Hello,

We supply handling equipment to builders of assembly machines. They keep asking for a table-mounted four-axis SCARA robot arm to pick, place and press small parts. Please design one for us. We expect to sell 1,000 a year. It is a mid-priced product: cost matters, but accuracy sells it.

It must carry 5 kg, with the load's centre up to 30 mm off the tool axis, at 550 mm reach and 170 mm vertical stroke. It must also work as close in as 230 mm, swing 110 degrees to either side, and lower the bare tool shaft to 120 mm above the table. We need 4.5 m/s at the tool in the plane, 0.9 m/s vertically, a pressing force of 150 N and repeatability of 0.02 mm. Builders must be able to narrow the swing on site.

The table has four M8 threads on a 150 mm square and two 6 mm pins in line with the front two threads, 55 mm to each side of the middle, on a pad 200 mm square. The cell's roof is 800 mm above the table. One fitter must be able to lift the arm, so 25 kg at most. Grippers clamp on a 20 mm h7 shaft end, 30 mm long, and need a 12 mm passage through it. Please add a simple suction-cup holder for trial runs.

Our separate controller drives four 200 V servo motors, 850 W in all. Fifteen user wires, two 6 mm air lines and one 4 mm line must run from base to arm.

The arm works indoors in dry assembly cells, and no grease may drip on the parts below. With power off the loaded tool must not sink, but a fitter at the arm must be able to free it. The robot will be assessed to ISO 10218-1 with our controller.

The maker is a precision machine shop working with a small foundry. Tooling money covers a few simple moulds, and assembly is by hand at benches.

Regards

# The design

**What the brief asks of the joints**

1. **Load cases.** Pressing with 150 N at full reach tilts the shoulder with 150 × 0.55 = 83 N m and the elbow with 150 × 0.235 = 35 N m. Fast swings set the drive torques. With the load's centre level with the shaft's end at the bottom of the stroke, they also tilt the elbow with about 5 × 67 × 0.25 = 84 N m (acceleration from point 12). With 5 kg at 550 mm and an estimated 7.5 kg of outer arm, the inertia about the shoulder is about 3 kg m². About the elbow it is about 0.5 kg m².

2. **Links of 315 and 235 mm.** They add up to 550 mm. Folded to 140 degrees, they bring the tool in to 203 mm. Equal links of 275 mm would reach in to 188 mm, which nobody needs, and would raise the load's inertia about the elbow from 0.28 to 0.38 kg m².

3. **Column height.** The column is 296 mm high. That puts the shaft's end 107 mm above the table at the bottom of its stroke and leaves room for the shoulder motor inside. A motor on top of the shoulder would swing with the arm, and its leads would have to cross the joint.

**Turning two joints without play**

4. **Strain wave reducers.** A planetary gearbox with 3 arcminutes of play would move the tool by 0.00087 × 550 = 0.48 mm, against 0.02 mm allowed. I use a size 25 reducer at 80:1 in the shoulder and a size 20 at 50:1 in the elbow. Each has its own cross-roller bearing, so neither joint needs another if the suppliers confirm the tilt in point 1.

5. **Shoulder drive.** The 400 W motor gives 1.27 × 80 = 102 N m before losses, and 75 N m is counted on. The peak is held to the reducer's 137 N m. Full speed of 340 deg/s (5.9 rad/s) takes about 3 × 5.9 / 137 = 0.13 s, before the rotor's own inertia.

6. **Elbow drive.** A 150 W motor gives 18 N m rated and 54 N m peak. It reaches 540 deg/s (9.4 rad/s) in about 0.5 × 9.4 / 54 = 0.09 s.

7. **Keeping grease in.** Each motor flange has a shaft seal and an O-ring on its spigot. O-rings close both reducer faces, and a steel cover closes the elbow from below.

8. **Stops.** An M10 bolt head meets a urethane buffer about 1 degree past each range. About 9 mm of urethane lies between the head and a cast lug behind it. The steel top ring has nine M8 threads at 30 degree steps, so builders can narrow the swing with screws once these are proved at full speed.

**Lifting and turning one hollow shaft**

9. **One ball screw spline.** The 20 mm shaft has a 14 mm bore and carries both screw and spline grooves. A separate screw beside a spline would stand about 60 mm away, and pressing would tilt the bridge between them with 150 × 0.06 = 9 N m.

10. **Lift.** A 150 W motor drives the screw nut through a 40:54 belt. With 20 mm lead this gives 0.48 × 1.35 × 2π / 0.02 = 204 N before losses and 170 N rated. At 1,100 mm/s the motor turns at 4,460 rpm.

11. **Holding the load.** Load and shaft weigh about 5.5 kg and put 0.13 N m on the lift motor. The spring-applied brake there holds 0.62 N m. A button on the arm asks the controller to free it. With the mains off that button is dead, so the brake also has a hand lever that springs back. Its 5 mm rod comes out through a slot in the left wall of arm 2, and a fitter presses its knob down. The slot is 9 mm wide, as the lever shifts with the motor when the belt is tensioned.

12. **Roll.** At 4.5 m/s, with both joints at 82% of full speed, an offset load sees about 137 / 3 × 0.55 + 54 / 0.5 × 0.235 = 50 m/s² along its path and 45 m/s² across it, 67 m/s² together. That asks for 5 × 67 × 0.03 = 10 N m; the axis gives 10.5 N m peak. The 150 W motor drives it at 15:1, for 6.5 N m rated. In one stage, an 18-tooth pinion would want a pulley about 260 mm across, so I use two stages: 18:66 and 18:74.

**Castings, plates and turned pieces**

13. **Base and arms: gravity die cast A356.** Milling the base from solid would start with 0.18 × 0.18 × 0.296 m, or 26 kg, of aluminium. Pressure casting can't take the sand core that forms the hollow column, and its tools cost too much here. The base has 6 mm column walls. Arm 1 has 5 mm walls and crossed ribs; arm 2 is an open tray. All have draft, and only mating faces, bores and holes are machined.

14. **Covers: injection moulded ABS.** Hood, bottom cover and shoulder cap are the three moulds. Their walls are 2 to 2.5 mm.

15. **The rest needs no dies.** Motor flanges, nut holder, housing and swivel pieces are turned from 6061-T6. The four larger pulleys are turned from toothed stock; the two 18-tooth pinions are bought. The top ring, countershaft and stop collars are C45 steel. Flat steel plates are laser cut; those that carry threads are 4 or 5 mm thick.

**Fourteen lines past two joints**

16. **An outside conduit.** The motors block both joint axes, and hollow motors and reducers would cost more. A 40 mm corrugated conduit therefore rises from the back of the base to a swivel on the elbow axis. There, elbow motion turns the swivel and twists the lines inside; it doesn't stretch the conduit.

17. **Ends.** Sockets and air unions sit on the back plate and on a user panel in the arm. The panel stays on the duct plate when the hood comes off, so no line ends on the hood. Clamped grommets take the pull at both ends.

**Making**

- Cast, mill and paint base and arms; mask the machined seats, the threads and the earth face.
- Turn seats that must run true in one chucking.
- Cut and tap the flat pieces, then plate or paint them.
- Buy motors, reducers, ball screw spline, brake, belts, bearings, conduit and connectors.

**Assembly and service**

1. Build shoulder motor, reducer and top ring on the bench; lower them into the base onto two pins.
2. Bolt on arm 1 and its cap.
3. Fit elbow reducer, elbow motor and spline nut to arm 2.
4. Lower the countershaft with its belt, which slides over the flangeless spline pulley. Screw its large pulley on from below, then add the roll motor and the first belt. With a force gauge at each eye, tension the second roll belt with 270 N, then the first with 80 N, while their screws can still be reached.
5. Mesh the lift belt on the bench; lower lift motor and ball screw together.
6. Tension the lift belt in the same way, with 70 N. Screw the brake's hand lever in through its slot. Fit the bottom cover and the shaft's two stop collars.
7. Bolt arm 2 on from below and close the elbow.
8. Fit duct plate, loom and user panel, and plug them in while the arm is open. Thread hood and conduit over the loom's free end, lead it through the back plate, latch its contacts into their plugs and fit the plate.
9. For service, the back plate lays back still plugged in, so the encoder cell can be changed. The hood stays threaded on the conduit; to take it right off, one end of the loom must be freed.

**Check against the brief**

- Payload 5 kg, 30 mm off the axis: to be tested. At 4.5 m/s and full acceleration the roll axis needs 10 of its 10.5 N m. That leaves too little for lifting or turning at the same moment, so the controller must lower the acceleration. The tilt of 84 N m on the elbow bearing and 5 × 67 × 0.256 = 86 N m about the middle of the spline nut is to be confirmed with the suppliers.
- Reach 550 mm, stroke 170 mm: met.
- Inner radius 230 mm: met, 203 mm. Behind the base the folded arm passes within about 10 mm of the conduit, so that corner is to be tested.
- Swing 110 degrees each way: met, 125. Narrowing it on site: missed until the M8 screws are worked out for the full-speed impact described below.
- Shaft down to 120 mm: met, 107 mm.
- Tool speed 4.5 m/s: met, 5.9 × 0.55 + 9.4 × 0.235 = 5.5 m/s.
- Lift speed 0.9 m/s: met, 1.1 m/s.
- Pressing force 150 N: met by the lift drive, 170 N rated. The 83 and 35 N m of tilt on the reducer bearings are to be confirmed with the supplier.
- Repeatability 0.02 mm: to be tested.
- Height 800 mm: rigid parts reach 693 mm. The conduit arches higher as the arm swings back, so that is to be tested.
- Mass 25 kg: met, 20.2 kg with the trial tool.
- Table pad 200 mm: met, the foot is 182 mm at its widest.
- Table holes: met for the bolts, four 9 mm holes on the 150 mm square. The two 6 mm pin holes are in place, 55 mm to each side, but both are round, so their fit and the tolerance of their 110 mm spacing must be worked out with the table's.
- Shaft end (20 mm h7, 30 mm long), passage (14 mm against 12) and user lines (15 wires, two 6 mm and one 4 mm air line): met. The shaft end has a small flat, and the four spline grooves run on through it, so grippers clamp on the lands between them.
- Suction-cup holder: included.
- Motor supply: met, 400 + 3 × 150 = 850 W at 200 V.
- No sinking: missed. The brake holds the screw nut. The roll axis has no brake, and the load puts 0.011 N m on its motor, which only friction resists. To be tested when worn in. Friction that wears away can't guard a hand under the tool, so the roll motor needs a spring-applied brake too. A motor with one built in is about 30 mm longer, and lines cross about 20 mm above the present one, so their paths and the room under the user panel have to be worked out.
- Freeing the tool at the arm: met, by the button while the controller's 24 V supply is on and by the hand lever with the mains off. The slot lets the lever go 5 mm down, 50 mm from the brake's axis. That is 5 × 24 / 50 = 2.4 mm at the brake's rim, which needs only a few tenths to open. The freed tool sinks with 5.5 × 9.81 = 54 N, so the fitter must hold it with the other hand.
- Grease: seals and O-rings close both reducers at their faces. The design adds no seal at their cross-roller bearings, and the shaft's greased grooves are open below the arm, so dripping at both is to be tested. A bearing that drips needs a lip seal, and a shaft that drips a bellows.
- ISO 10218-1: to be assessed with the controller.
- Cost: not costed. Parts and assembly must be priced for 1,000 a year, and the casting dies, the base's core box and the three moulds must be priced and set against the tooling money.

Two more weak spots stay open. The conduit and its lines must be cycled through the full swing before release, to prove their life in bending and twisting. The lift depends on the roll: turning the spline alone also lifts the shaft, so the controller must turn both nuts together, and the buyer has yet to confirm that it can.

The full-speed impact on the stops is a weak spot I can't accept: at the shoulder it brings about 0.5 × 3 × 5.9² = 52 J, before the share of the rotor and wave generator, which adds nearly a quarter, and a broken stop would let the arm swing out at someone. Bolts, buffers, lugs and the builders' M8 screws must be worked out for it and tested at full speed with 5 kg; stronger ones may cost some swing.

**A tool that may sink, an arm that may overrun**

The model that follows doesn't yet have the roll brake or stops proved at full speed. Both hold up its release.

design.py (build123d, millimetres) builds the pieces and their assembly, and ends with product, the parts list, where each made piece names the folder of its shop programs. Its other words: bodies: what moves as one, the first standing still; joins: how the copies of a body hold; joints: a tree, each at 0 in the pose drawn; stops: copies that meet at the end of a range; couples: gears, screws, belts and cables; cables: drawn only; order: each copy with the way it comes from, and how far; show: about six seconds of the product at work; stands: false if it is held, hung or bolted down; mounted: what a wall, door or bench holds; slings: cloth or cord fast to two bodies; yearly: how many are made in a year; spec: the ratings, loads, sizes and flows of such a product; drives: what moves each axis; tools: tool points with their payload; unit: two parts of one bought reducer or screw. Part 1 of 4:

FILE: design.py
"""Four-axis SCARA robot, table mount: reach 550, stroke 170, payload 5 kg."""
import functools
import math

from build123d import *


# ------------------------------------------------------------------ axes and pose
LINK_1, LINK_2, STROKE = 315, 235, 170
OVERTRAVEL = 3  # of the lift, at each end of its stroke
SHOULDER_LIMIT, ELBOW_LIMIT, ROLL_LIMIT = 125, 140, 360
SHOULDER_POSE, ELBOW_POSE = -90, -70  # from the front and from straight
FRONT = -90  # the base faces -y
SWIVEL_HEADING, TOOL_TEETH = 17, 29  # degrees in the base's frame; teeth of the spline nut's pulley in arm 2's
SHOULDER_RATIO, ELBOW_RATIO, LEAD = 80, 50, 20
DRAFT, STOCK, BLEND, EDGE_BREAK = 1.5, 1.5, 2, 0.4  # castings: degrees, stock on machined faces, radius of edges, chamfer of milled edges

# ------------------------------------------------------------------ ISO metric screws, O-rings, fits
PITCH = {3: 0.5, 4: 0.7, 5: 0.8, 6: 1, 8: 1.25, 10: 1.5}
CORE = {3: 2.5, 4: 3.3, 5: 4.2, 6: 5, 8: 6.8, 10: 8.5}
CLEAR = {3: 3.4, 4: 4.5, 5: 5.5, 6: 6.6, 8: 9}
HEAD = {3: 5.5, 4: 7, 5: 8.5, 6: 10, 8: 13, 10: 16}
SINK = {3: 6.2, 4: 7.5, 8: 14}
KEY = {3: 2.5, 4: 3, 5: 4, 6: 5, 8: 6, 10: 8}
WASHER, SLOT_WASHER, WIDE_WASHER, TOOTHED_WASHER = (4.3, 8, 0.5), (4.3, 9, 0.8), (4.3, 12, 1), (4.3, 8, 0.5)  # ISO 7092, 7089 and 7093; DIN 6798
CONE_HEAD = {3: 6.72, 5: 11.2}  # ISO 10642
CORD, GROOVE_W, GROOVE_DEEP = 1.5, 2, 1.15
PLAY, SEAT_OVER, LEAD_IN = 0.04, 0.01, 0.5  # off a spigot's diameter; on a bearing seat's, H7 or k6; chamfer of bores and spigots
SLIP, REAM_STOCK, REAM_RUN_OUT, DOWEL_OUT = 0.02, 0.2, 1, 4  # a bore over its shaft or dowel; a reamed hole's drill is so much thinner and deeper; a dowel stands out
DIAMOND_LAND, DIAMOND_ACROSS = 0.2, 0.7  # a diamond pin's lands and its width across the relieved sides, in diameters
DIAMOND_PLAY, DIAMOND_GRIP = 0.02, 0.016  # off its head's diameter; on its shank's, which is ground to p6


def circle_of(radius, count=None, start=0, centre=(0, 0), angles=None):
    """Hole centres on a bolt circle."""
    angles = angles or [start + 360 * k / count for k in range(count)]
    return [(centre[0] + radius * math.cos(math.radians(a)), centre[1] + radius * math.sin(math.radians(a))) for a in angles]


def both_sides(*points):
    return [(x, side * y) for x, y in points for side in (1, -1)]


class Sizes:
    """The named sizes of one size of a part."""

    def __init__(self, **sizes):
        self.__dict__.update(sizes)


# ------------------------------------------------------------------ bought drives, catalogue sizes
MOTOR_60 = Sizes(square=60, body=100, length=125, ear=7, pilot=50, pilot_h=3, circle=35, screw=5, shaft=14, shaft_l=30, flat=6, rotor=30, socket_y=13, end_screw=5, end_tap=12)
MOTOR_40 = Sizes(square=40, body=70, length=95, ear=5, pilot=30, pilot_h=2.5, circle=23, screw=4, shaft=8, shaft_l=25, flat=3.5, rotor=18, socket_y=9, end_screw=3, end_tap=10)
SOCKET_OUT, SOCKET_W, SOCKET_H = 12, 13, 10
MOTOR_PLUG, ENCODER_PLUG = Sizes(w=9, h=9, key=2.5, deep=6, out=6), Sizes(w=6, h=10.5, key=1.5, deep=6, out=6)  # neither enters the other's socket
LEAD_PLUG, SOCKET_PLUG, POWER_PLUG = Sizes(w=4.5, h=4.5, key=1.2, deep=3.5, out=5), Sizes(w=22, h=5, key=1.5, deep=4, out=5), Sizes(w=20, h=20, key=4, deep=8, out=6)
GEAR_25 = Sizes(outer=110, height=34, spline=85, cup=62.4, outer_circle=51, inner_circle=38.5, screw=4, face_ring=66, hat_ring=92, hub=30, hub_out=9, grub=5, grub_l=8)
GEAR_20 = Sizes(outer=90, height=30, spline=70, cup=50, outer_circle=42, inner_circle=31, screw=3, face_ring=53, hat_ring=76, hub=22, hub_out=10, grub=4, grub_l=6)
GEAR_BOLTS, GEAR_PILOT, GRUB_Z, PAD_D, PAD_T, CUP_WALL, GENERATOR_LOW = 12, 2, 4.5, 3.2, 1.5, 0.6, -10
NUT_D, NUT_RING, NUT_FLANGE, NUT_FLANGE_T, NUT_CIRCLE, NUT_FACE_CIRCLE, NUT_BOLTS = 43.5, 56, 72, 6, 32, 18, 6
SPLINE_NUT_L, SCREW_NUT_L = 74, 48

# ------------------------------------------------------------------ base
FOOT, FOOT_T, FOOT_CORNER, FOOT_RIM, FOOT_RECESS, FOOT_PAD = 180, 18, 14, 6, 9, 16
FOOT_BOLTS = both_sides((75, 75), (-75, 75))  # for M8 bolts on a 150 square
FOOT_PINS, FOOT_PIN_D, FOOT_SINK, FOOT_SINK_Z = [(55, -75), (-55, -75)], 6, 16, 13  # for ISO 2338 pins
FOOT_MOUTH = 18  # the countersink that breaks each counterbore's edge, at the height FOOT_T
COLUMN_R, COLUMN_H, BASE_DRAFT = 78, 296, 1
COLUMN_WALL, BASE_BORE, BASE_LEDGE, RING_BOSS_H = 6, 116, 12, 30
BASE_BORE_Z = COLUMN_H - BASE_LEDGE - 1  # the bore runs through the ledge and ends in the window's pad
BACK_Y, BACK_W, BACK_FLANGE, BACK_OPEN_W, BACK_OPEN_Z = 82, 104, 14, 80, (38, 280)
HATCH_Y, HATCH_Z, HATCH_W, HATCH_H, HATCH_T, HATCH_SCREWS = -63, 263, 90, 29, 1.5, [(41, 0), (-41, 0)]
RING_TAP_DEEP, PLATE_TAP_DEEP, HATCH_TAP_DEEP = 17, 9, 5.5
BASE_EARTH, EARTH_SPOT_D, EARTH_SPOT_Z, EARTH_TAP_DEEP = [(-35, 74.5)], 14, FOOT_RECESS + 1, 9.5  # a bare spot face under the back wall
WINDOW_W, WINDOW_H, WINDOW_PAD = 62, 18, 9
RING_D, RING_T, RING_SINK_DEEP = 2 * COLUMN_R, 14, 8.5
RING_LIP, LIP_PLAY, SPLINE_SINK_DEEP = 3, 0.16, 4.5
RING_SCREWS, STOP_CIRCLE, STOP_MOUTH = circle_of(69, 4, 45), 71.5, 9.5
STOP_HOLES = circle_of(STOP_CIRCLE, angles=range(150, 420, 30))  # for ISO 4762 M8x12 screws of class 12.9, with which the user narrows the range once they are proved at full speed
STOP_BOLT, SHOULDER_STOPS = 10, circle_of(STOP_CIRCLE, angles=(FRONT + 150, FRONT - 150))  # the end stops stand at the back
RING_DOWELS, RING_DOWEL_D, RING_DOWEL_L, RING_DOWEL_DEEP = circle_of(66, angles=(15, 165)), 6, 14, 7.5  # a round pin and a diamond pin
FLANGE_60 = Sizes(d=102, t=10, spigot=64, spigot_h=4.5, o_ring=61, seal=24, seal_z=-1.5, seal_w=5, blind=None, screws=circle_of(46.5, angles=(60, 120, 240, 300)))  # two screws at the window, two at the back opening
FLANGE_40 = Sizes(d=72, t=7, spigot=52, spigot_h=8, o_ring=49, seal=18, seal_z=-5, seal_w=5, blind=8.2, screws=circle_of(GEAR_20.inner_circle, angles=(60, 120, 240, 300)))
FLANGE_PIN_PLAY = 0.1  # the spigot centres a motor flange; the pin only clocks it
SPIGOT_RIM, GROOVE_LAND, SEAL_GRIP = 6, 1.5, 0.2  # of the motor flanges; an oil seal's rubber coat is over size

# back plate, as seen in the base's x and z
PLATE_W, PLATE_Z, PLATE_T = 102, (24, 294), 4
PLATE_SCREWS = [(x, z) for x in (46, -46) for z in (32, 205, 286)]
INLET_Z, INLET_FLANGE, INLET_FLANGE_T, INLET_WEB, INLET_SCREWS = 246, 72, 6, 4, both_sides((28, 28), (-28, 28))
POWER_AT, POWER_HOLE, POWER_FLANGE, POWER_SCREWS = (18, 76), 31, 38, both_sides((14.5, 14.5), (-14.5, 14.5))
POWER_BACK, POWER_POLES = 14, circle_of(9.8, 16) + circle_of(4.9, 8)  # round the earth contact
SIGNAL_AT, USER_AT = (29, 142), (8, 47)
EARTH_STUDS, EARTH_TURNS = [(-28, 202), (28, 202), (-10, 88)], (180, 0, 90)  # one stud for each earth wire, and the way its terminal lies
DSUB_37, DSUB_15 = Sizes(flange=69.4, pitch=63.5, shell=55, body=57.7, cutout=59.1, header=-16), Sizes(flange=39.2, pitch=33.3, shell=25, body=27.5, cutout=28.8, header=0)  # IEC 60807-3
DSUB_W, DSUB_SHELL_W, DSUB_BODY_W, DSUB_CUTOUT_W, DSUB_FLANGE_T, DSUB_BACK = 12.5, 8, 10.7, 11.4, 1, 7
AIR_AT, PANEL_THREAD, PANEL_HOLE = [(-28, 50), (-28, 70), (-28, 90)], 10, 10.2
BOARD_AT, BOARD_W, BOARD_H, BOARD_T, STANDOFF_L, STANDOFF_D = (-10, 144), 54, 80, 1.6, 12, 4.2
BOARD_SCREWS = both_sides((22.5, 35.5), (-22.5, 35.5))
CELL_AT, CELL_HOLES, CELL_HOLE_D = (0, -20.5), [(8.5, 0), (-8.5, 0)], 3.2  # holder for a 2/3 A cell
BOARD_INLET, BOARD_OUTLETS, HEADER_H = (16, 4), [(-12, y) for y in (27, 19, 11, 3)], 6

# ------------------------------------------------------------------ arm 1: z from the top ring's face
ARM1_Z = COLUMN_H + RING_T
SHOULDER_R, ELBOW_R, ARM1_BELLY = 62.5, 52.5, (LINK_1 / 2, 63.5)
ARM1_UNDER, ARM1_TOP, ARM1_WALL, ARM1_SKIN, ARM1_EDGE, RIB = 7, 50, 5, 6, 1.2, 4
RIB_NODES = [(45, 58), (130, 0), (212, 58), (272, 0)]
SHOULDER_LOW, SHOULDER_TOP, ELBOW_LOW, COVER_SEAT, COVER_WELL_D = 1, 59, -10, 6, 95
SHOULDER_WELL, SHOULDER_WELL_D, SHOULDER_DOME_D = 45, 112, 88
SHOULDER_SEAT = GEAR_25.height - GEAR_PILOT
ELBOW_SEAT, ELBOW_BORE, ELBOW_RELIEF, ELBOW_BOLT_HOLE, ELBOW_BOLT_SEAT = 30, 66, 72, 3.6, 9.5
COVER_D, COVER_T, COVER_SCREWS, SHOULDER_BLEND = 94, 3, circle_of(42, 12), 6
COVER_RING, COVER_TAP_DEEP, CAP_TAP_DEEP, DOME_DRAFT = 70, 7, 10, 20
# Each end stop is a cast lug in a U of urethane, whose two legs take the M10 stop bolt from either side
SHOULDER_STOP = Sizes(inner=63, outer=81, face=17.5, flank=10, lug=(58, 80), screw=89, z=SHOULDER_LOW)  # from the axis; the legs' faces and the lug's flanks in degrees
ELBOW_STOP = Sizes(inner=47, outer=63, face=30.5, flank=20.5, lug=(48, 60), screw=72, z=ARM1_TOP)
BUFFER_T, BUFFER_RIM, BUFFER_TIP, BUFFER_PLAY, BUFFER_HOLE, BUFFER_SPACER_D, BUFFER_BOSS_D, BUFFER_TAP_DEEP = 10, 7.5, 20, 0.2, 8.5, 8, 11, 11
STOP_RIB, STOP_CORE = (5, 84), 8
STOP_WAY, STOP_WAY_R, STOP_WAY_END = 11, 80, 100  # round the shoulder the underside stands so high, over the stop bolts' heads, and runs out between these radii
CAP_R, CAP_RIM, CAP_H, CAP_DISH_R, CAP_DISH, CAP_WALL, CAP_BOSS_D, CAP_SEAT = 60.5, 5.5, 14, 25, 10, 2.5, 13, 3

# ------------------------------------------------------------------ 3GT timing belts and pulleys
BELT_PITCH, BELT_LINE, BELT_BACK = 3, 0.38, 1.26
FLANK_R, FLANK_OFFSET, CROWN_R, TIP_R, TOOTH_PLAY = 1.52, 0.61, 0.85, 0.25, 0.02  # the 3GT tooth; a groove is larger by the play
PINION, PINION_HUB, PINION_FLANGE, PINION_BORE = 18, 14, 21.5, 8  # catalogue steel pulleys
# pull is the force on the plate's eye that sets the tension, in N
LIFT_BELT = Sizes(teeth=116, small=40, large=54, width=9, z=42, pull=70)
FIRST_BELT = Sizes(teeth=104, small=PINION, large=66, width=9, z=-11.5, pull=80)
SECOND_BELT = Sizes(teeth=92, small=PINION, large=74, width=20, z=19.5, pull=270)
GUIDE_T, BELT_ROOM, STAKE = 1, 0.5, 0.4  # each guide's seat is staked into a countersink
TOOL_HEADING = 360 * TOOL_TEETH / SECOND_BELT.large


def pitch_r(teeth):
    return teeth * BELT_PITCH / math.pi / 2


def tip_r(teeth):
    return pitch_r(teeth) - BELT_LINE


def centres(belt):
    """The centre distance at which a belt is taut."""
    small, large, slant = pitch_r(belt.small), pitch_r(belt.large), 0
    for _ in range(6):
        span = (belt.teeth * BELT_PITCH - math.pi * (large + small) - 2 * slant * (large - small)) / (2 * math.cos(slant))
        slant = math.asin((large - small) / span)
    return span


def tooth_span(belt):
    return belt.z - BELT_ROOM, belt.z + belt.width + BELT_ROOM


# ------------------------------------------------------------------ arm 2: z from its underside
ARM2_Z = ELBOW_SEAT + GEAR_20.height + 8
REAR_R, NOSE_R, TAIL_R, TAIL_X = 52, 50, 45, -55
SEAM = 54
FRAME_WALL, FLOOR, PAD = 4.5, 6, 8
TAIL_CUT = ((-74, 0), (-100, 15))  # the slant under the tail, in x and z
SPIGOT_D, SPIGOT_LOW, ELBOW_SINK_Z, RIM_TAP_DEEP, FLOOR_TAP_DEEP = 84, -10, 4.5, 10, 7.5
ELBOW_FACE = SPIGOT_LOW + GEAR_PILOT
LUGS = [(46, 58, 90), (46, -58, -90), (202, 55.5, 90), (202, -55.5, -90), (-105.5, 0, 180)]  # x, y, way out
LUG_SCREWS = [lug[:2] for lug in LUGS]
LUG_W, LUG_H, LUG_SEAT, LUG_UNDER, LUG_SLANT, LUG_CORNER = 11.5, 9, 3, 17.5, 30, 4
COUNTER_X = LINK_2 - centres(SECOND_BELT)
ROLL_X, LIFT_X = COUNTER_X - centres(FIRST_BELT), LINK_2 - centres(LIFT_BELT)
ROLL_HOLE, COUNTER_HOLE, TENSION = 26, 38, 1.5
MOTOR_PLATE_T, MOTOR_PLATE_W = 5, 42
ROLL_SLOTS, LIFT_SLOTS, COUNTER_SLOTS = both_sides((12, 28), (-12, 28)), both_sides((14, 36), (-14, 36)), both_sides((0, 23.5))
EYE_D, ROLL_EYES, LIFT_EYES, COUNTER_EYE = 4, both_sides((0, 28)), both_sides((0, 37.5)), [(-23, 0)]  # a force gauge hooks in here while the slots' screws are tightened
HOLDER_SCREWS, HOLDER_SEAT, HOLDER_D, HOLDER_T, HOLDER_LIP, BOSS_D = circle_of(42.5, angles=(45, -45, 115, -115)), 77, 92.5, 12, 2, 12
ELBOW_BOLT, ELBOW_BOLT_BOSS, ELBOW_BOLT_Z = [(54, 0)], 18, -7  # the end stop
USER_HOLES = both_sides((72, 43), (122, 43))
BELLY_REAR, BELLY_FRONT, BELLY_DEEP, BELLY_CONE, BELLY_WALL, BELLY_LUG, BELLY_RIM = both_sides((ROLL_X, 22)), both_sides((203, 42.5)), 16, 40, 2, 2.5, 2
BELLY_SCREWS, VENT_D, VENT_Z, VENT_HEADINGS = BELLY_REAR + BELLY_FRONT, 3, -30, (90, -90)
BELLY_R = ((ROLL_X, 16), (COUNTER_X, 36), (LINK_2, 38))
BELLY_CONE_D, BELLY_CONE_LEAN, BELLY_EDGE, BELLY_COVE = 67, 15, 3, BELLY_WALL / 2
HOUSING_D, HOUSING_LAND, HOUSING_FLANGE, HOUSING_FLAT, HOUSING_FLANGE_T, HOUSING_Z = 34, 25, 57, 22, 5, (-6, 16.5)
BEARING_BORE, BEARING_D, BEARING_W, BEARING_LAND, BEARING_SHOULDER = 12, 28, 8, 17.1, 16  # 6001
# The large pulley is centred on the countershaft's flange and screwed to it: the friction of four M3 holds 13 N m, against a peak of 2.6.
COUNTER_FLANGE, COUNTER_FLANGE_Z, COUNTER_WEB, COUNTER_WAY, COUNTER_SCREWS = 30, (-10.5, -6.5), 2.5, 10, circle_of(11, 4, 45)
COUNTER_GAP, COUNTER_TAP_DEEP, COUNTER_WASHER = 0.3, 9.5, (4.3, 12, 1.6)  # the end screw draws pinion, shim, inner rings and spacer onto the shaft's shoulder
COUNTER_TOP, COUNTER_FLAT, COUNTER_GRUBS, ROLL_GRUB_Z = 54, 3.5, (44.5, 50.5), 3
LIFT_HUB, LIFT_GUIDE_SEAT, LIFT_GUIDE, LIFT_GRUB_Z, SQUARE_AF, SQUARE_Z, SEAT_HOLE = 18, 30, 43, 37.5, 12, (23.5, 32.5), 5
BRAKE_D, BRAKE_H, BRAKE_SCREWS, BRAKE_POSTS, BRAKE_PLATE_T, BRAKE_POST_L = 48, 14, circle_of(21, 3), both_sides((0, 29)), 3, 18
BRAKE_Z = SEAM - BRAKE_POST_L - BRAKE_PLATE_T
LEVER_Z, LEVER_TAP_DEEP, LEVER_D, LEVER_L, LEVER_KNOB = -10.5, 8, 5, 30, 10  # frees the brake by hand, from outside the arm
LEVER_SLOT, LEVER_SLOT_Z = (3, 9), 21  # lets the lever go 5 mm down, and shift with the motor as the belt is tensioned
SPLINE_TOP, SCREW_NUT_LOW, PULLEY_BORE, PULLEY_RIM, PULLEY_SINK = 22, 54, 22, 3, 4.5
SHAFT_D, SHAFT_BORE, SHAFT_L, TOOL_SEAT, SHAFT_FLAT = 20, 14, 400, 30, 9  # tool seat 20 h7
BUMPER_D, BUMPER_T = 28, 4
HELIX_FROM, HELIX_TURNS, SPLINE_GROOVES = 141, 14, 4
COLLAR_D, COLLAR_T, COLLAR_SLIT, COLLAR_SCREW_X, COLLAR_SEAT = 38, 12, 1.5, 14.3, 4.5  # slit and counterbored screw
SHAFT_LOW = SPLINE_TOP - SPLINE_NUT_L - BUMPER_T - OVERTRAVEL - STROKE - COLLAR_T - TOOL_SEAT
SLEEVE_D, SLEEVE_L, SLEEVE_GRUB_Z = 35, 72, 22
CUP_THREAD, CUP_TAP_DEEP, CUP_STEM, CUP_BARB = 8, 14, 10, 18

# hood: z from the seam
HOOD_WALL, DECK, HOOD_EDGE = 2.5, 135, 4
HOOD_COVE, BROW_COVE = HOOD_WALL / 2, 1  # radii where walls meet; the smaller one lies inside the brow
HOOD_ROWS = [(0, REAR_R, NOSE_R, LINK_2), (40, 51, 49, 233.5), (75, 49.3, 47.5, 230), (105, 47, 45.5, 225), (135, 43.8, 42.5, 216), (165, 39.5, 38.5, 203)]  # z, rear R, nose R, nose x
TAIL_ROWS = [(0, TAIL_R, TAIL_X), (37, 43, -55), (69, 38.7, -55.5), (99, 32.5, -57), (118, 27, -58)]  # z, R, x
TAIL_TOP = ((-35, 106), (-90, 86))  # x, z
CROWN_ROWS = [(145, 137, 158), (185, 134, 151), (215, 129, 142), (245, 120, 129), (295, 95, 101)]  # x, z at the sides, z in the middle
BROW_X, BROW_LEAN, CROWN_HALF = 154, 8, 44
TOWER_D, TOWER_TOP, LAMP_X, LAMP_D, LAMP_HOLE, LAMP_THREAD, COLLAR_HOLE = 48, 160, 131, 27, 28.5, 16, 73
GUARD_LOW, TOWER_DRAFT = 54, 0.6  # the tower runs on down round the shaft, and keeps fingers from the belts
PANEL_WINDOW, PANEL_Z = (58, 110, 65), SEAM + DECK - HOOD_WALL
# The user panel carries the lamp too and stays on the duct plate, so that no line ends on the hood
PANEL_X, PANEL_W, PANEL_T, PANEL_MOUNTS, SPACER_W, SPACER_T = (44, 146), 72, 4, both_sides((52, 17)), 48, 4
PANEL_SCREWS = both_sides((114, 28), (49, 30))
PANEL_AIR, BUTTON_AT, PANEL_USER = [(85, 23), (86, -25), (101.5, 25)], (69.5, 11), (101.5, -4)

# duct: z from arm 2's underside
DUCT_T, DUCT_W, DUCT_HOLE, DUCT_END, DUCT_EARTH = 5, 78, 46, 60, (50, 0)
DUCT_Z = PANEL_Z - PANEL_T - SPACER_T - DUCT_T
POST_X, POST_Y, POST_D, POST_TAP_DEEP, TOMMY_D, TOMMY_Z = 41, 30.5, 12, 13, 4, 140
POSTS, POST_L = both_sides((POST_X, POST_Y)), DUCT_Z - PAD
FLOOR_PADS = [((POST_X - 13, POST_X + 14), (-40, 40)), ((POST_X, ROLL_X + 23), (-34, 34)), ((COUNTER_X - 26, COUNTER_X + 26), (-28, 28))]  # x, y
SWIVEL_SCREWS, SWIVEL_BORE, SWIVEL_BEARING, SWIVEL_BEARING_Z = circle_of(29, 4, 45), 36, (45, 58, 7), (15, 31)  # 6809
BELL_D, BELL_NECK, BELL_Z, BELL_GRUB_Z, BELL_GRUBS, FITTING_THREAD, FITTING_PITCH = 71, 58, (10, 35, 43, 64), 28.5, (243, 3, 123), 45, 1.5
CONDUIT_D, CONDUIT_BORE, CONDUIT_PITCH, CONDUIT_RIB, CONDUIT_IN = 40, 35, 4.5, 1.5, 25
FITTING_D, FITTING_SLEEVE = 44, 49
TOP_BEND, TOP_RISE, TOP_REACH, LOW_BEND, LOW_OUT, LOW_RISE = 42, 5, 97, 34, 3, 69  # the base's elbow ends below arm 1
CONDUIT_ARCH = [(3, 122, 352), (15, 120, 412), (24, 123, 468), (27, 126, 510), (22, 126, 544), (7, 121, 577), (-20, 111, 609), (-55, 98, 634), (-90, 83, 650), (-125, 68, 660), (-166, 48, 665.5)]

# harness: each line's diameter, and its radius and angle in the bundle
GROMMET_D, GROMMET_LIP, GROMMET_LIP_T, GROMMET_SLIT, INLET_HOLE = 40, 43, 2, 0.1, 44
CLAMP_BORE, CLAMP_T, CLAMP_W, CLAMP_H, CLAMP_EAR, CLAMP_SCREW_X = 38, 8, 50, 26, (68, 8), 29  # two halves squeeze each grommet
GROMMET_T = CLAMP_T + 2 * GROMMET_LIP_T
LINES = {"elbow power": (6, 12.5, 162), "elbow encoder": (5, 12.5, 198), "lift power": (6, 12.5, -18), "lift encoder": (5, 12.5, 18), "roll power": (6, 12.5, 126), "roll encoder": (5, 12.5, 234),
         "user wires": (7, 12.5, -54), "white air": (6, 12.5, 54), "black air": (6, 12.5, -90), "small air": (4, 12.5, 90), "brake": (4, 4.5, -90), "lamp": (4, 4.5, 0), "button": (4, 4.5, 90), "earth": (3, 4.5, 180)}


# ================================================================== features
ON_Z, OVER = (Align.CENTER, Align.CENTER, Align.MIN), Rot(0, 180, 0)
AXIS = [(0, 0)]
ELBOW_AXIS, SHAFT_AXIS = [(LINK_1, 0)], [(LINK_2, 0)]


def moved(points, dx=0, dy=0):
    return [(x + dx, y + dy) for x, y in points]


def post(d, z0, z1, at=AXIS, mode=Mode.ADD, plane=Plane.XY):
    with Locations(*[plane.location * Pos(x, y, min(z0, z1)) for x, y in at]):
        Cylinder(d / 2, abs(z1 - z0), align=ON_Z, mode=mode)


def hole(d, z0, z1, at=AXIS, plane=Plane.XY):
    post(d, z0, z1, at, Mode.SUBTRACT, plane)


def tapped(size, face, end, at=AXIS, plane=Plane.XY):
    """A blind thread from face to end, drilled three pitches deeper."""
    hole(size, face, end, at, plane)
    hole(CORE[size], end, end + math.copysign(3 * PITCH[size], end - face), at, plane)


def reamed(d, face, end, at):
    """A blind hole for a dowel."""
    hole(d, face, end, at)
    hole(d - REAM_STOCK, end, end + math.copysign(REAM_RUN_OUT, end - face), at)


def countersink(d, face, end, at):
    """A mouth of 90 degrees on holes that run from face toward end."""
    for x, y in at:
        turned([(0, face), (d / 2, face), (0, face + math.copysign(d / 2, end - face))], Mode.SUBTRACT, (x, y, 0))


def countersunk(size, face, end, at):
    """A hole for an ISO 10642 screw, whose head lies flush with face."""
    hole(CLEAR[size], face, end, at)
    countersink(CONE_HEAD[size], face, end, at)


def boss(d, z0, z1, at=AXIS, mode=Mode.ADD, draft=DRAFT):
    """A drafted boss or cored hole, d across at z0 and narrower toward z1."""
    ends = (d / 2, d / 2 - abs(z1 - z0) * math.tan(math.radians(draft)))[:: 1 if z1 > z0 else -1]
    with Locations(*[(x, y, min(z0, z1)) for x, y in at]):
        Cone(*ends, abs(z1 - z0), align=ON_Z, mode=mode)


def block(x, y, z, mode=Mode.ADD):
    with Locations((sum(x) / 2, sum(y) / 2, sum(z) / 2)):
        Box(abs(x[1] - x[0]), abs(y[1] - y[0]), abs(z[1] - z[0]), mode=mode)


def outline(points, plane=Plane.XZ, radius=0):
    with BuildSketch(plane) as sketch:
        with BuildLine():
            Polyline(*points, close=True)
        make_face()
        if radius:
            fillet(sketch.vertices(), radius)
    return sketch.sketch


def turned(profile, mode=Mode.ADD, at=(0, 0, 0)):
    """Revolves a profile of (radius, z) about the upright axis through at."""
    revolve(outline(profile, Plane.XZ).moved(Location(at)), Axis(at, (0, 0, 1)), mode=mode)


def broken(profile, *corners, size=LEAD_IN):
    """The profile with a chamfer at each of the numbered corners."""
    out = []
    for k, p in enumerate(profile):
        near = (profile[k - 1], profile[(k + 1) % len(profile)])
        out += [tuple(a + (b - a) * size / math.dist(p, q) for a, b in zip(p, q)) for q in near] if k in corners else [p]
    return out


def tube(bore, d, z0, z1):
    return [(bore / 2, z0), (d / 2, z0), (d / 2, z1), (bore / 2, z1)]


def oval(*circles, z=0):
    """The outline round circles (x, radius) that lie along x."""
    flanks = []
    for (x0, r0), (x1, r1) in zip(circles, circles[1:]):
        s = (r0 - r1) / (x1 - x0)
        c = math.sqrt(1 - s * s)
        flanks.append(((x0 + r0 * s, r0 * c), (x1 + r1 * s, r1 * c)))
    (first, last), flip = (flanks[0][0], flanks[-1][1]), lambda p, side=-1: (p[0], side * p[1])
    with BuildSketch(Plane.XY.offset(z)) as sketch:
        with BuildLine():
            ThreePointArc(flip(first), (circles[0][0] - circles[0][1], 0), first)
            ThreePointArc(last, (sum(circles[-1]), 0), flip(last))
            for side in (1, -1):
                for a, b in flanks:
                    Line(flip(a, side), flip(b, side))
                for (_, a), (b, _), (_, r) in zip(flanks, flanks[1:], circles[1:]):
                    RadiusArc(flip(a, side), flip(b, side), side * r)
        make_face()
    return sketch.sketch


def drafted(sketch, height, mode=Mode.ADD, draft=DRAFT, blend=0):
    """Extrudes a level sketch up or down, narrowing as it goes; blend rounds the far edge."""
    for face in sketch.faces():
        solid = Solid.extrude_taper(face if face.normal_at().Z > 0 else -face, (0, 0, abs(height)), draft)
        level = face.center().Z
        if blend:
            solid = solid.fillet(blend, max(solid.faces(), key=lambda f: abs(f.center().Z - level)).edges())
        add(solid if (solid.center().Z - level) * height > 0 else solid.mirror(Plane.XY.offset(level)), mode=mode)


def above(a, b, lift=0, mode=Mode.SUBTRACT, side=1):
    """Cuts away all on one side of the slope through a and b (x, z), shifted up by lift."""
    (x0, z0), (x1, z1) = a, b
    rise = (z1 - z0) / (x1 - x0)
    extrude(outline([(x, z0 + lift + rise * (x - x0) + up) for x, up in ((-150, 0), (60, 0), (60, side * 200), (-150, side * 200))]), 80, both=True, mode=mode)


def radial(angle, z):
    """A plane whose z points out from the axis."""
    return Plane(origin=(0, 0, z), x_dir=(0, 0, 1), z_dir=(math.cos(math.radians(angle)), math.sin(math.radians(angle)), 0))


def tooth_form(play=0):
    """Two flanks and a crown, on both sides of the belt's land at x = 0."""
    with BuildSketch() as form:
        for side, mode in ((1, Mode.ADD), (-1, Mode.INTERSECT)):
            with Locations((0, side * FLANK_OFFSET)):
                Circle(FLANK_R + play, mode=mode)
        fillet(form.vertices(), CROWN_R + play)
    return form.sketch


@functools.cache
def pulley_stock(teeth):
    """The section of a toothed bar."""
    groove = tooth_form(TOOTH_PLAY)
    with BuildSketch() as section:
        Circle(tip_r(teeth))
        with PolarLocations(tip_r(teeth), teeth):
            add(groove, mode=Mode.SUBTRACT)
        fillet(section.vertices().filter_by(lambda v: math.hypot(v.X, v.Y) > tip_r(teeth) - 0.01), TIP_R)
    return section.sketch


def toothed(teeth, z0, z1):
    extrude(pulley_stock(teeth).moved(Pos(0, 0, z0)), z1 - z0, dir=(0, 0, 1))


def from_stock(teeth, profile):
    """Toothed bar turned to a profile; where that lies on the pitch line, the teeth stay."""
    levels = [z for _, z in profile]
    toothed(teeth, min(levels) - 1, max(levels) + 1)
    turned(profile, Mode.INTERSECT)


# ================================================================== base
BACK = Plane(origin=(0, 0, 0), x_dir=(1, 0, 0), z_dir=(0, -1, 0))  # x and z of the base; its own z is -y


def base_outside(stock=0):
    """The base as the die forms it, parted at y = 0."""
    lean, half = math.tan(math.radians(BASE_DRAFT)), FOOT / 2
    ridge = half * lean / 2
    with BuildPart() as base:
        with BuildSketch(Plane.XY.offset(-3 * stock)) as foot:
            Polygon(*[(side * (half + d), side * y) for side in (1, -1) for d, y in ((-ridge, -half), (ridge, 0), (-ridge, half))], align=None)
            fillet(foot.vertices().filter_by(lambda v: abs(v.Y) > 1), FOOT_CORNER)
        extrude(amount=FOOT_T + ridge + 3 * stock)
        fillet(base.faces().sort_by(Axis.Z)[-1].edges(), 3)
        extrude(outline([(-half, FOOT_T - ridge), (0, FOOT_T + ridge), (half, FOOT_T - ridge), (half, 50), (-half, 50)], Plane.YZ), FOOT, both=True, mode=Mode.SUBTRACT)
        with BuildSketch(Plane.XY.offset(FOOT_T / 2)) as column:
            Circle(COLUMN_R)
            Polygon((BACK_W / 2 + 2, 0), (BACK_W / 2, BACK_Y), (-BACK_W / 2, BACK_Y), (-BACK_W / 2 - 2, 0), align=None)
            fillet(column.vertices().filter_by(lambda v: 40 < v.Y < BACK_Y - 1), 20)
            fillet(column.vertices().filter_by(lambda v: v.Y > BACK_Y - 1), 1)
        extrude(amount=COLUMN_H - FOOT_T / 2 + 3 * stock)
        with BuildSketch(Plane.XZ):
            with BuildLine():
                toe, heel = (COLUMN_R + 7, FOOT_T - 1), (COLUMN_R - 0.3, FOOT_T + 6)
                RadiusArc(toe, heel, 9)
                Polyline(heel, (heel[0], toe[1]), toe)
            make_face()
        revolve(axis=Axis.Z)
        low, high = HATCH_Z - HATCH_H / 2 - 1, HATCH_Z + HATCH_H / 2 + 1
        extrude(outline([(HATCH_Y, low), (HATCH_Y, high), (-half, high + 1), (-half, low - 1)], Plane.YZ), half, both=True, mode=Mode.SUBTRACT)
        for z, way in ((0, -1), (COLUMN_H, 1)) if stock else ():
            roof = [(-100, z + way * (stock - 10 * lean)), (0, z + way * (stock + half * lean)), (100, z + way * (stock - 10 * lean)), (100, z + way * 20), (-100, z + way * 20)]
            extrude(outline(roof, Plane.YZ), FOOT, both=True, mode=Mode.SUBTRACT)
    return base.part


def base_core(stock=0):
    """The sand core: the column's room, the recess under the foot and the three openings, each with its print."""
    room, top, bore = COLUMN_R - COLUMN_WALL, COLUMN_H - BASE_LEDGE, BASE_BORE / 2 - stock
    with BuildPart() as core:
        turned([(0, 0), (room, 0), (room, top - 8), (room - 8, top), (bore, top), (bore, COLUMN_H + 25), (0, COLUMN_H + 25)])
        with BuildSketch():
            RectangleRounded(BACK_W - 2 * COLUMN_WALL, BACK_Y - BACK_FLANGE, 4, align=(Align.CENTER, Align.MIN))
        extrude(amount=COLUMN_H - RING_BOSS_H - 2)
        post(16, COLUMN_H - RING_BOSS_H, COLUMN_H, RING_SCREWS, Mode.SUBTRACT)
        block((-room, room), (-COLUMN_R, HATCH_Y + WINDOW_PAD), (HATCH_Z - HATCH_H / 2 - 7, top), Mode.SUBTRACT)
        with BuildSketch(Plane.XY.offset(-25)) as recess:
            Rectangle(FOOT - 2 * FOOT_RIM, FOOT - 2 * FOOT_RIM)
            for x, y in FOOT_BOLTS:
                reach = FOOT_PAD + (22 if y < 0 else 0)
                with Locations((math.copysign(FOOT / 2, x), math.copysign(FOOT / 2, y))):
                    RectangleRounded(2 * (reach + 8), 2 * (FOOT_PAD + 8), 8, mode=Mode.SUBTRACT)
            fillet(recess.vertices().filter_by(lambda v: max(abs(v.X), abs(v.Y)) > FOOT / 2 - FOOT_RIM - 0.1), 4)
        shallow = extrude(amount=25 + FOOT_RECESS, mode=Mode.PRIVATE)
        add(shallow.fillet(BLEND, shallow.faces().sort_by(Axis.Z)[-1].edges()))
        with BuildSketch(BACK.offset(-50)):
            with Locations((0, sum(BACK_OPEN_Z) / 2)):
                RectangleRounded(BACK_OPEN_W, BACK_OPEN_Z[1] - BACK_OPEN_Z[0], 8)
        extrude(amount=-50)
        with BuildSketch(BACK.offset(45)):
            with Locations((0, HATCH_Z)):
                RectangleRounded(WINDOW_W, WINDOW_H, 5)
        extrude(amount=30)
    return core.part


def make_base():
    with BuildPart() as base:
        add(base_outside())
        add(base_core(), mode=Mode.SUBTRACT)
        sole, *_, top = base.faces().filter_by(Plane.XY).sort_by(Axis.Z)
        chamfer(sole.edges() + top.outer_wire().edges(), EDGE_BREAK)
        hole(BASE_BORE, COLUMN_H, BASE_BORE_Z)
        turned([(0, COLUMN_H - 1), (BASE_BORE / 2 - 0.5, COLUMN_H - 1), (BASE_BORE / 2 + 0.5, COLUMN_H), (0, COLUMN_H)], Mode.SUBTRACT)
        hole(CLEAR[8], 0, FOOT_T + 1, FOOT_BOLTS)
        hole(FOOT_SINK, FOOT_SINK_Z, FOOT_T + 1, FOOT_BOLTS)
        countersink(FOOT_MOUTH, FOOT_T, 0, FOOT_BOLTS)
        hole(FOOT_PIN_D, 0, FOOT_T + 1, FOOT_PINS)
        hole(EARTH_SPOT_D, 0, EARTH_SPOT_Z, BASE_EARTH)
        tapped(4, EARTH_SPOT_Z, EARTH_SPOT_Z + EARTH_TAP_DEEP, BASE_EARTH)
        tapped(8, COLUMN_H, COLUMN_H - RING_TAP_DEEP, RING_SCREWS)
        reamed(RING_DOWEL_D, COLUMN_H, COLUMN_H - RING_DOWEL_DEEP, RING_DOWELS)
        tapped(4, -BACK_Y, -BACK_Y + PLATE_TAP_DEEP, PLATE_SCREWS, BACK)
        tapped(3, -HATCH_Y, -HATCH_Y - HATCH_TAP_DEEP, moved(HATCH_SCREWS, 0, HATCH_Z), BACK)
    return base.part


RING_PROFILE = broken([(FLANGE_60.spigot / 2, 0), (BASE_BORE / 2 - 6, 0), (BASE_BORE / 2 - 6, -RING_LIP), ((BASE_BORE - LIP_PLAY) / 2, -RING_LIP), ((BASE_BORE - LIP_PLAY) / 2, 0), (RING_D / 2, 0), (RING_D / 2, RING_T),
                       (GEAR_25.spline / 2, RING_T), (GEAR_25.spline / 2, RING_T - GEAR_PILOT), (FLANGE_60.spigot / 2, RING_T - GEAR_PILOT)], 0, 3, 6, 7)


def inner_bolts(gear):
    return circle_of(gear.inner_circle, GEAR_BOLTS, 180 / GEAR_BOLTS)


def outer_bolts(gear):
    return circle_of(gear.outer_circle, GEAR_BOLTS, 180 / GEAR_BOLTS)


def inner_dowel(gear):
    """One pin, as thick as the screws, clocks the circular spline with its diamond head and the motor flange with its shank"""
    return [(0, gear.inner_circle)]


def outer_dowel(gear):
    """A diamond pin clocks the flexspline on arm 1, and leaves the centring to the seat"""
    return [(0, gear.outer_circle)]


def make_top_ring():
    with BuildPart() as ring:
        turned(RING_PROFILE)
        hole(CLEAR[8], 0, RING_T, RING_SCREWS)
        hole(SINK[8], RING_T - RING_SINK_DEEP, RING_T, RING_SCREWS)
        hole(8, 0, RING_T, STOP_HOLES)
        countersink(STOP_MOUTH, RING_T, 0, STOP_HOLES)
        hole(STOP_BOLT, 0, RING_T, SHOULDER_STOPS)
        reamed(RING_DOWEL_D, 0, RING_DOWEL_DEEP, RING_DOWELS)
        hole(GEAR_25.screw, 0, RING_T, inner_dowel(GEAR_25))
        hole(CLEAR[4], 0, RING_T, inner_bolts(GEAR_25))
        hole(SINK[4], 0, SPLINE_SINK_DEEP, inner_bolts(GEAR_25))
        hole(4, 0, RING_T, FLANGE_60.screws)
    return ring.part


def flange_profile(flange, motor):
    """z = 0 is the face that lies on the joint; the motor stands on top."""
    low, spigot, seal, pilot, way = -flange.spigot_h, (flange.spigot - PLAY) / 2, flange.seal / 2, motor.pilot / 2, motor.shaft / 2 + 2
    floor, rim, back = flange.t - motor.pilot_h - 0.5, flange.spigot / 2 - SPIGOT_RIM, flange.seal_z + flange.seal_w
    return broken([(seal, flange.seal_z), (rim, flange.seal_z), (rim, low), (spigot, low), (spigot, 0), (flange.d / 2, 0), (flange.d / 2, flange.t), (pilot, flange.t), (pilot, floor), (way, floor), (way, back), (seal, back)], 0, 3, 6, 7)


def flange_groove(flange):
    """The spigot's O-ring groove: its floor's diameter and its two sides."""
    low = GROOVE_LAND - flange.spigot_h
    return flange.spigot - 2 * GROOVE_DEEP, low, low + GROOVE_W


def motor_bolts(motor):
    return circle_of(motor.circle, 4, 45)


def motor_flange(flange, motor, gear):
    with BuildPart() as part:
        turned(flange_profile(flange, motor))
        floor, low, high = flange_groove(flange)
        turned(tube(floor, flange.d, low, high), Mode.SUBTRACT)
        hole(CLEAR[4], 0, flange.t, flange.screws)
        hole(gear.screw + FLANGE_PIN_PLAY, 0, flange.t, inner_dowel(gear))
        if flange.blind:  # inside the O-ring no hole goes through
            tapped(motor.screw, flange.t, flange.t - flange.blind, motor_bolts(motor))
        else:
            hole(motor.screw, 0, flange.t, motor_bolts(motor))
    return part.part


def make_shoulder_motor_flange():
    return motor_flange(FLANGE_60, MOTOR_60, GEAR_25)


def make_elbow_motor_flange():
    return motor_flange(FLANGE_40, MOTOR_40, GEAR_20)


def make_maintenance_plate():
    with BuildPart() as plate:
        with BuildSketch():
            RectangleRounded(HATCH_W, HATCH_H, 1.5)
        extrude(amount=HATCH_T)
        hole(CLEAR[3], 0, HATCH_T, HATCH_SCREWS)
    return plate.part


def dsub_screws(dsub, at, upright):
    return [(at[0], at[1] + s * dsub.pitch / 2) if upright else (at[0] + s * dsub.pitch / 2, at[1]) for s in (1, -1)]


def dsub_cutout(dsub, at, upright):
    with Locations(at):
        RectangleRounded(dsub.cutout, DSUB_CUTOUT_W, 2, rotation=90 * upright, mode=Mode.SUBTRACT)


PLATE_TAPS = {3: moved(POWER_SCREWS, *POWER_AT) + dsub_screws(DSUB_37, SIGNAL_AT, True) + dsub_screws(DSUB_15, USER_AT, False), 4: moved(INLET_SCREWS + SWIVEL_SCREWS, 0, INLET_Z) + EARTH_STUDS}
STANDOFFS = moved(BOARD_SCREWS, *BOARD_AT)


def make_back_plate():
    """z = 0 is its outer face; x and y are the base's x and z. Its inner face is left bare of paint round the earth studs."""
    with BuildPart() as plate:
        with BuildSketch():
            with Locations((0, sum(PLATE_Z) / 2)):
                RectangleRounded(PLATE_W, PLATE_Z[1] - PLATE_Z[0], 3)
            dsub_cutout(DSUB_37, SIGNAL_AT, True)
            dsub_cutout(DSUB_15, USER_AT, False)
        extrude(amount=PLATE_T)
        for d, at in ((CLEAR[4], PLATE_SCREWS), (INLET_HOLE, [(0, INLET_Z)]), (POWER_HOLE, [POWER_AT]), (PANEL_HOLE, AIR_AT), (STANDOFF_D, STANDOFFS), *PLATE_TAPS.items()):
            hole(d, 0, PLATE_T, at)
    return plate.part


CLAMP_SIDE = Plane(origin=(0, 0, CLAMP_T / 2), x_dir=(1, 0, 0), z_dir=(0, 1, 0))


def make_harness_clamp():
    """One half; its mate is the same piece, turned round."""
    with BuildPart() as clamp:
        with BuildSketch() as plan:
            for w, h in ((CLAMP_W, CLAMP_H), CLAMP_EAR):
                Rectangle(w, h, align=(Align.CENTER, Align.MIN))
            fillet(plan.vertices().group_by(Axis.Y)[-1], 4)
            Circle(CLAMP_BORE / 2, mode=Mode.SUBTRACT)
        extrude(amount=CLAMP_T)
        hole(CLEAR[4], 0, CLAMP_T, SWIVEL_SCREWS[:2])
        for d, x in ((CLEAR[4], CLAMP_SCREW_X), (4, -CLAMP_SCREW_X)):
            hole(d, 0, CLAMP_EAR[1], [(x, 0)], CLAMP_SIDE)
    return clamp.part


def make_relay_board():
    with BuildPart() as board:
        with BuildSketch():
            Rectangle(BOARD_W, BOARD_H)
        extrude(amount=BOARD_T)
        hole(3.2, 0, BOARD_T, BOARD_SCREWS)
        hole(CELL_HOLE_D, 0, BOARD_T, moved(CELL_HOLES, *CELL_AT))
    return board.part


# ================================================================== arm 1
def arm1_plan(inset=0):
    with BuildSketch() as plan:
        with BuildLine():
            a, b = circle_of(SHOULDER_R - inset, angles=[92.5])[0], circle_of(ELBOW_R - inset, angles=[83.5], centre=ELBOW_AXIS[0])[0]
            for side in (1, -1):
                ThreePointArc((a[0], side * a[1]), (ARM1_BELLY[0], side * (ARM1_BELLY[1] - inset)), (b[0], side * b[1]))
            ThreePointArc(a, (inset - SHOULDER_R, 0), (a[0], -a[1]))
            ThreePointArc(b, (LINK_1 + ELBOW_R - inset, 0), (b[0], -b[1]))
        make_face()
    return plan.sketch


def stop_lug(stop, z, grow=0, near=None):
    """The plan of a lug that lies along +x from its joint's axis; its flanks point to that axis."""
    near, far, spread = near or stop.lug[0], stop.lug[1], math.tan(math.radians(stop.flank))
    with BuildSketch(Plane.XY.offset(z)) as plan:
        Polygon(*[(x, side * x * spread) for x, side in ((near, -1), (far, -1), (far, 1), (near, 1))], align=None)
        fillet(plan.vertices(), BLEND)
        if grow:
            offset(amount=grow)
    return plan.sketch


SHOULDER_BUFFER_SEAT = SHOULDER_STOP.z + BUFFER_T
SHOULDER_BUFFER_SCREW, ELBOW_BUFFER_SCREW = [(SHOULDER_STOP.screw, 0)], [(LINK_1 - ELBOW_STOP.screw, 0)]
TO_SHOULDER = Pos(LINK_1, 0, 0) * Rot(0, 0, 180)


def shoulder_lug(stock=0):
    """Hangs from the skin and is cored; a cross rib braces it and is the buffer's seat."""
    root = ARM1_TOP - ARM1_SKIN / 2
    with BuildPart() as lug:
        drafted(stop_lug(SHOULDER_STOP, root, (root - SHOULDER_BUFFER_SEAT) * math.tan(math.radians(DRAFT))), SHOULDER_LOW - stock - root)
        with BuildSketch(Plane.XY.offset(root), mode=Mode.PRIVATE) as rib:
            with Locations((STOP_CIRCLE, 0)):
                Rectangle(*STOP_RIB)
        drafted(rib.sketch, SHOULDER_BUFFER_SEAT - root)
        drafted(oval((STOP_CIRCLE, BUFFER_BOSS_D / 2 + 1), (SHOULDER_STOP.screw, BUFFER_BOSS_D / 2 + 1), z=root), SHOULDER_BUFFER_SEAT - root)
        boss(STOP_CORE, ARM1_TOP - ARM1_SKIN, SHOULDER_LOW - stock, [(STOP_CIRCLE, 0)], Mode.SUBTRACT, -DRAFT)
    return lug.part


def shoulder_blend():
    """The cove in which the shoulder's boss runs out on the arm's top."""
    wall = SHOULDER_R - 1.6
    toe, heel = (wall + SHOULDER_BLEND + 0.5, ARM1_TOP - 0.1), (wall, ARM1_TOP + SHOULDER_BLEND + 0.5)
    with BuildPart() as cove:
        with BuildSketch(Plane.XZ):
            with BuildLine():
                RadiusArc(toe, heel, SHOULDER_BLEND + 2)
                Polyline(heel, (wall, ARM1_TOP - 1), (toe[0], ARM1_TOP - 1), toe)
            make_face()
        revolve(axis=Axis.Z)
        drafted(arm1_plan(2 * ARM1_EDGE).moved(Pos(0, 0, ARM1_TOP - 1)), SHOULDER_BLEND + 2, Mode.INTERSECT)
    return cove.part


def arm1_outside(stock=0):
    """Parted at the underside."""
    with BuildPart() as arm:
        drafted(arm1_plan().moved(Pos(0, 0, ARM1_UNDER)), ARM1_TOP - ARM1_UNDER, blend=ARM1_EDGE)
        boss(2 * SHOULDER_R - 0.4, ARM1_UNDER, SHOULDER_TOP + stock)
        boss(2 * SHOULDER_R - 0.4, ARM1_UNDER, SHOULDER_LOW - stock)
        boss(2 * ELBOW_R - 0.4, ARM1_UNDER, ELBOW_LOW - stock, ELBOW_AXIS)
        add(shoulder_blend())
        add(shoulder_lug(stock))
        drafted(stop_lug(ELBOW_STOP, ARM1_TOP).moved(TO_SHOULDER), BUFFER_T)
    return arm.part

def arm1_pockets():
    """The pockets between the crossed ribs."""
    with BuildSketch(Plane.XY.offset(ARM1_UNDER)) as pockets:
        add(arm1_plan(ARM1_WALL))
        Circle(SHOULDER_R, mode=Mode.SUBTRACT)
        with Locations(*ELBOW_AXIS):
            Circle(ELBOW_R, mode=Mode.SUBTRACT)
        for side in (1, -1):
            for (x0, y0), (x1, y1) in zip(RIB_NODES, RIB_NODES[1:]):
                with Locations(((x0 + x1) / 2, side * (y0 + y1) / 2)):
                    Rectangle(math.hypot(x1 - x0, y1 - y0) + 2, RIB, math.degrees(math.atan2(side * (y1 - y0), x1 - x0)), mode=Mode.SUBTRACT)
    rounded = [Face(face.outer_wire().offset_2d(-RIB).offset_2d(RIB)) for face in pockets.sketch.faces() if face.area > 500]
    with BuildPart() as rooms:
        for pocket in rounded:
            drafted(pocket, ARM1_TOP - ARM1_SKIN - ARM1_UNDER, blend=BLEND)
        add(shoulder_lug(), mode=Mode.SUBTRACT)
    return rooms.part


def stop_way():
    """The room in which the stop bolts' heads pass under the side walls and the ribs."""
    wall = SHOULDER_R + 0.1
    with BuildPart() as room:
        turned([(wall, ARM1_UNDER), (STOP_WAY_END, ARM1_UNDER), (STOP_WAY_R, STOP_WAY), (wall + (STOP_WAY - ARM1_UNDER) * math.tan(math.radians(DRAFT)), STOP_WAY)])
        add(shoulder_lug(), mode=Mode.SUBTRACT)
    return room.part


def boss_rims(arm):
    """The outlines of the three milled faces on the bosses."""
    level = arm.faces().filter_by(Plane.XY)
    return [min(level, key=lambda face: abs(face.center().Z - z)).outer_wire() for z in (ELBOW_LOW, SHOULDER_LOW, SHOULDER_TOP)]


def make_arm_1():
    with BuildPart() as arm:
        add(arm1_outside())
        add(arm1_pockets(), mode=Mode.SUBTRACT)
        add(stop_way(), mode=Mode.SUBTRACT)
        chamfer([edge for rim in boss_rims(arm.part) for edge in rim.edges()], EDGE_BREAK)
        seat = GEAR_25.outer / 2
        turned([(0, SHOULDER_LOW), (seat + 1, SHOULDER_LOW), (seat, SHOULDER_LOW + 1), (seat, SHOULDER_SEAT), (0, SHOULDER_SEAT)], Mode.SUBTRACT)
        boss(SHOULDER_DOME_D, SHOULDER_SEAT, SHOULDER_WELL - ARM1_SKIN, mode=Mode.SUBTRACT, draft=DOME_DRAFT)
        turned(tube(CAP_BOSS_D, SHOULDER_WELL_D, SHOULDER_WELL, SHOULDER_TOP), Mode.SUBTRACT)
        hole(CLEAR[4], SHOULDER_SEAT, SHOULDER_WELL, outer_bolts(GEAR_25))
        hole(GEAR_25.screw, SHOULDER_SEAT, SHOULDER_WELL, outer_dowel(GEAR_25))
        tapped(4, SHOULDER_TOP, SHOULDER_TOP - CAP_TAP_DEEP)
        seat, ring, well = GEAR_20.outer / 2, (COVER_RING + CORD) / 2, COVER_WELL_D / 2
        turned([(0, ELBOW_LOW), (well + EDGE_BREAK, ELBOW_LOW), (well, ELBOW_LOW + EDGE_BREAK), (well, COVER_SEAT), (ring + GROOVE_W / 2, COVER_SEAT), (ring + GROOVE_W / 2, COVER_SEAT + GROOVE_DEEP),
                (ring - GROOVE_W / 2, COVER_SEAT + GROOVE_DEEP), (ring - GROOVE_W / 2, COVER_SEAT), (ELBOW_BORE / 2, COVER_SEAT), (ELBOW_BORE / 2, ELBOW_SEAT - 1),
                (ELBOW_RELIEF / 2, ELBOW_SEAT - 1), (ELBOW_RELIEF / 2, ELBOW_SEAT), (seat, ELBOW_SEAT), (seat, ARM1_TOP - 1), (seat + 1, ARM1_TOP), (0, ARM1_TOP)], Mode.SUBTRACT, (LINK_1, 0, 0))
        hole(ELBOW_BOLT_HOLE, COVER_SEAT, ELBOW_SEAT, moved(outer_bolts(GEAR_20), LINK_1))
        hole(SINK[3], COVER_SEAT, ELBOW_BOLT_SEAT, moved(outer_bolts(GEAR_20), LINK_1))
        reamed(GEAR_20.screw, ELBOW_SEAT, ELBOW_SEAT - DOWEL_OUT - 0.5, moved(outer_dowel(GEAR_20), LINK_1))
        tapped(3, COVER_SEAT, COVER_SEAT + COVER_TAP_DEEP, moved(COVER_SCREWS, LINK_1))
        tapped(4, SHOULDER_BUFFER_SEAT, SHOULDER_BUFFER_SEAT + BUFFER_TAP_DEEP, SHOULDER_BUFFER_SCREW)
        hole(4, ARM1_TOP - ARM1_SKIN, ARM1_TOP, ELBOW_BUFFER_SCREW)
    return arm.part


def buffer(stop):
    """The joint's axis is the origin. A screw through the bridge keeps the two legs beside the lug."""
    with BuildPart() as pad:
        with BuildSketch() as plan:
            corner, end = circle_of(stop.outer, angles=[stop.face])[0], stop.screw + BUFFER_RIM
            Polygon((0, 0), (corner[0], -corner[1]), (end, -BUFFER_TIP / 2), (end, BUFFER_TIP / 2), corner, align=None)
            fillet(plan.vertices().filter_by(lambda v: v.X > 1), BLEND)
            Circle(stop.inner, mode=Mode.SUBTRACT)
            add(stop_lug(stop, 0, BUFFER_PLAY, near=stop.inner / 2), mode=Mode.SUBTRACT)
        extrude(amount=BUFFER_T)
        hole(BUFFER_HOLE, 0, BUFFER_T, [(stop.screw, 0)])
    return pad.part


def make_shoulder_buffer():
    return buffer(SHOULDER_STOP)


def make_elbow_buffer():
    return buffer(ELBOW_STOP)


def cap_section():
    """A low dome with a dished middle; the boss for its screw reaches down to the rim's level."""
    hub, sink, w = CAP_BOSS_D / 2, SINK[4] / 2 + 0.25, CAP_WALL
    middle = (CAP_R + CAP_DISH_R) / 2
    with BuildSketch(Plane.XZ) as section:
        with BuildLine():
            Polyline((CAP_DISH_R, CAP_H), (sink + 0.2, CAP_DISH), (sink, CAP_SEAT), (CLEAR[4] / 2, CAP_SEAT), (CLEAR[4] / 2, 0), (hub - 0.5, 0), (hub - 0.3, CAP_DISH - w + 0.3), (CAP_DISH_R, CAP_H - w))
            ThreePointArc((CAP_DISH_R, CAP_H - w), (middle, CAP_H - w - 2.5), (CAP_R - w - 0.1, CAP_RIM - w + 0.7))
            Polyline((CAP_R - w - 0.1, CAP_RIM - w + 0.7), (CAP_R - w, 0), (CAP_R, 0), (CAP_R - 0.1, CAP_RIM))
            ThreePointArc((CAP_R - 0.1, CAP_RIM), (middle, CAP_H - 2.5), (CAP_DISH_R, CAP_H))
        make_face()
        fillet(section.vertices().sort_by(Axis.X)[-2], 1.5)
        fillet(section.vertices().filter_by(lambda v: min(abs(v.X - hub + 0.3), abs(v.X - CAP_R + w + 0.1)) < 0.01), 1)
    return section.sketch


def make_cap():
    with BuildPart() as cap:
        revolve(cap_section(), Axis.Z)
    return cap.part


def make_elbow_cover():
    with BuildPart() as cover:
        post(COVER_D, 0, COVER_T)
        hole(CLEAR[3], 0, COVER_T, COVER_SCREWS)
    return cover.part


# ================================================================== arm 2
def lug_plan(x, y, way, z):
    with BuildSketch(Plane.XY.offset(z)) as plan:
        with Locations(Pos(x, y) * Rot(0, 0, way) * Pos(LUG_W / 2, 0)):
            RectangleRounded(20, LUG_W, LUG_CORNER, align=(Align.MAX, Align.CENTER))
    return plan.sketch


def frame_lug(x, y, way):
    """Its underside slants down to the wall."""
    slant = Pos(x, y, SEAM - LUG_UNDER) * Rot(0, 0, way) * Rot(0, -LUG_SLANT, 0)
    with BuildPart() as lug:
        drafted(lug_plan(x, y, way, SEAM), -SEAM / 2, draft=3)
        split(bisect_by=Plane(slant))
    return lug.part


def frame_outside(stock=0):
    """Parted at the seam."""
    with BuildPart() as frame:
        drafted(oval((TAIL_X, TAIL_R), (0, TAIL_R), z=SEAM), -SEAM)
        above(*TAIL_CUT, side=-1)
        fillet([e for e in frame.edges() if e.bounding_box().max.Z < SEAM / 2 and (e.geom_type != GeomType.LINE or abs((e % 0).Y) < 0.5)], BLEND)
        drafted(oval((0, REAR_R), (LINK_2, NOSE_R), z=SEAM), -SEAM, blend=BLEND)
        boss(SPIGOT_D, 0, SPIGOT_LOW - stock)
        drafted(oval((SPIGOT_D / 2 - 4, ELBOW_BOLT_BOSS / 2), (ELBOW_BOLT[0][0], ELBOW_BOLT_BOSS / 2)), ELBOW_BOLT_Z)
        for lug in LUGS:
            add(frame_lug(*lug))
    return frame.part
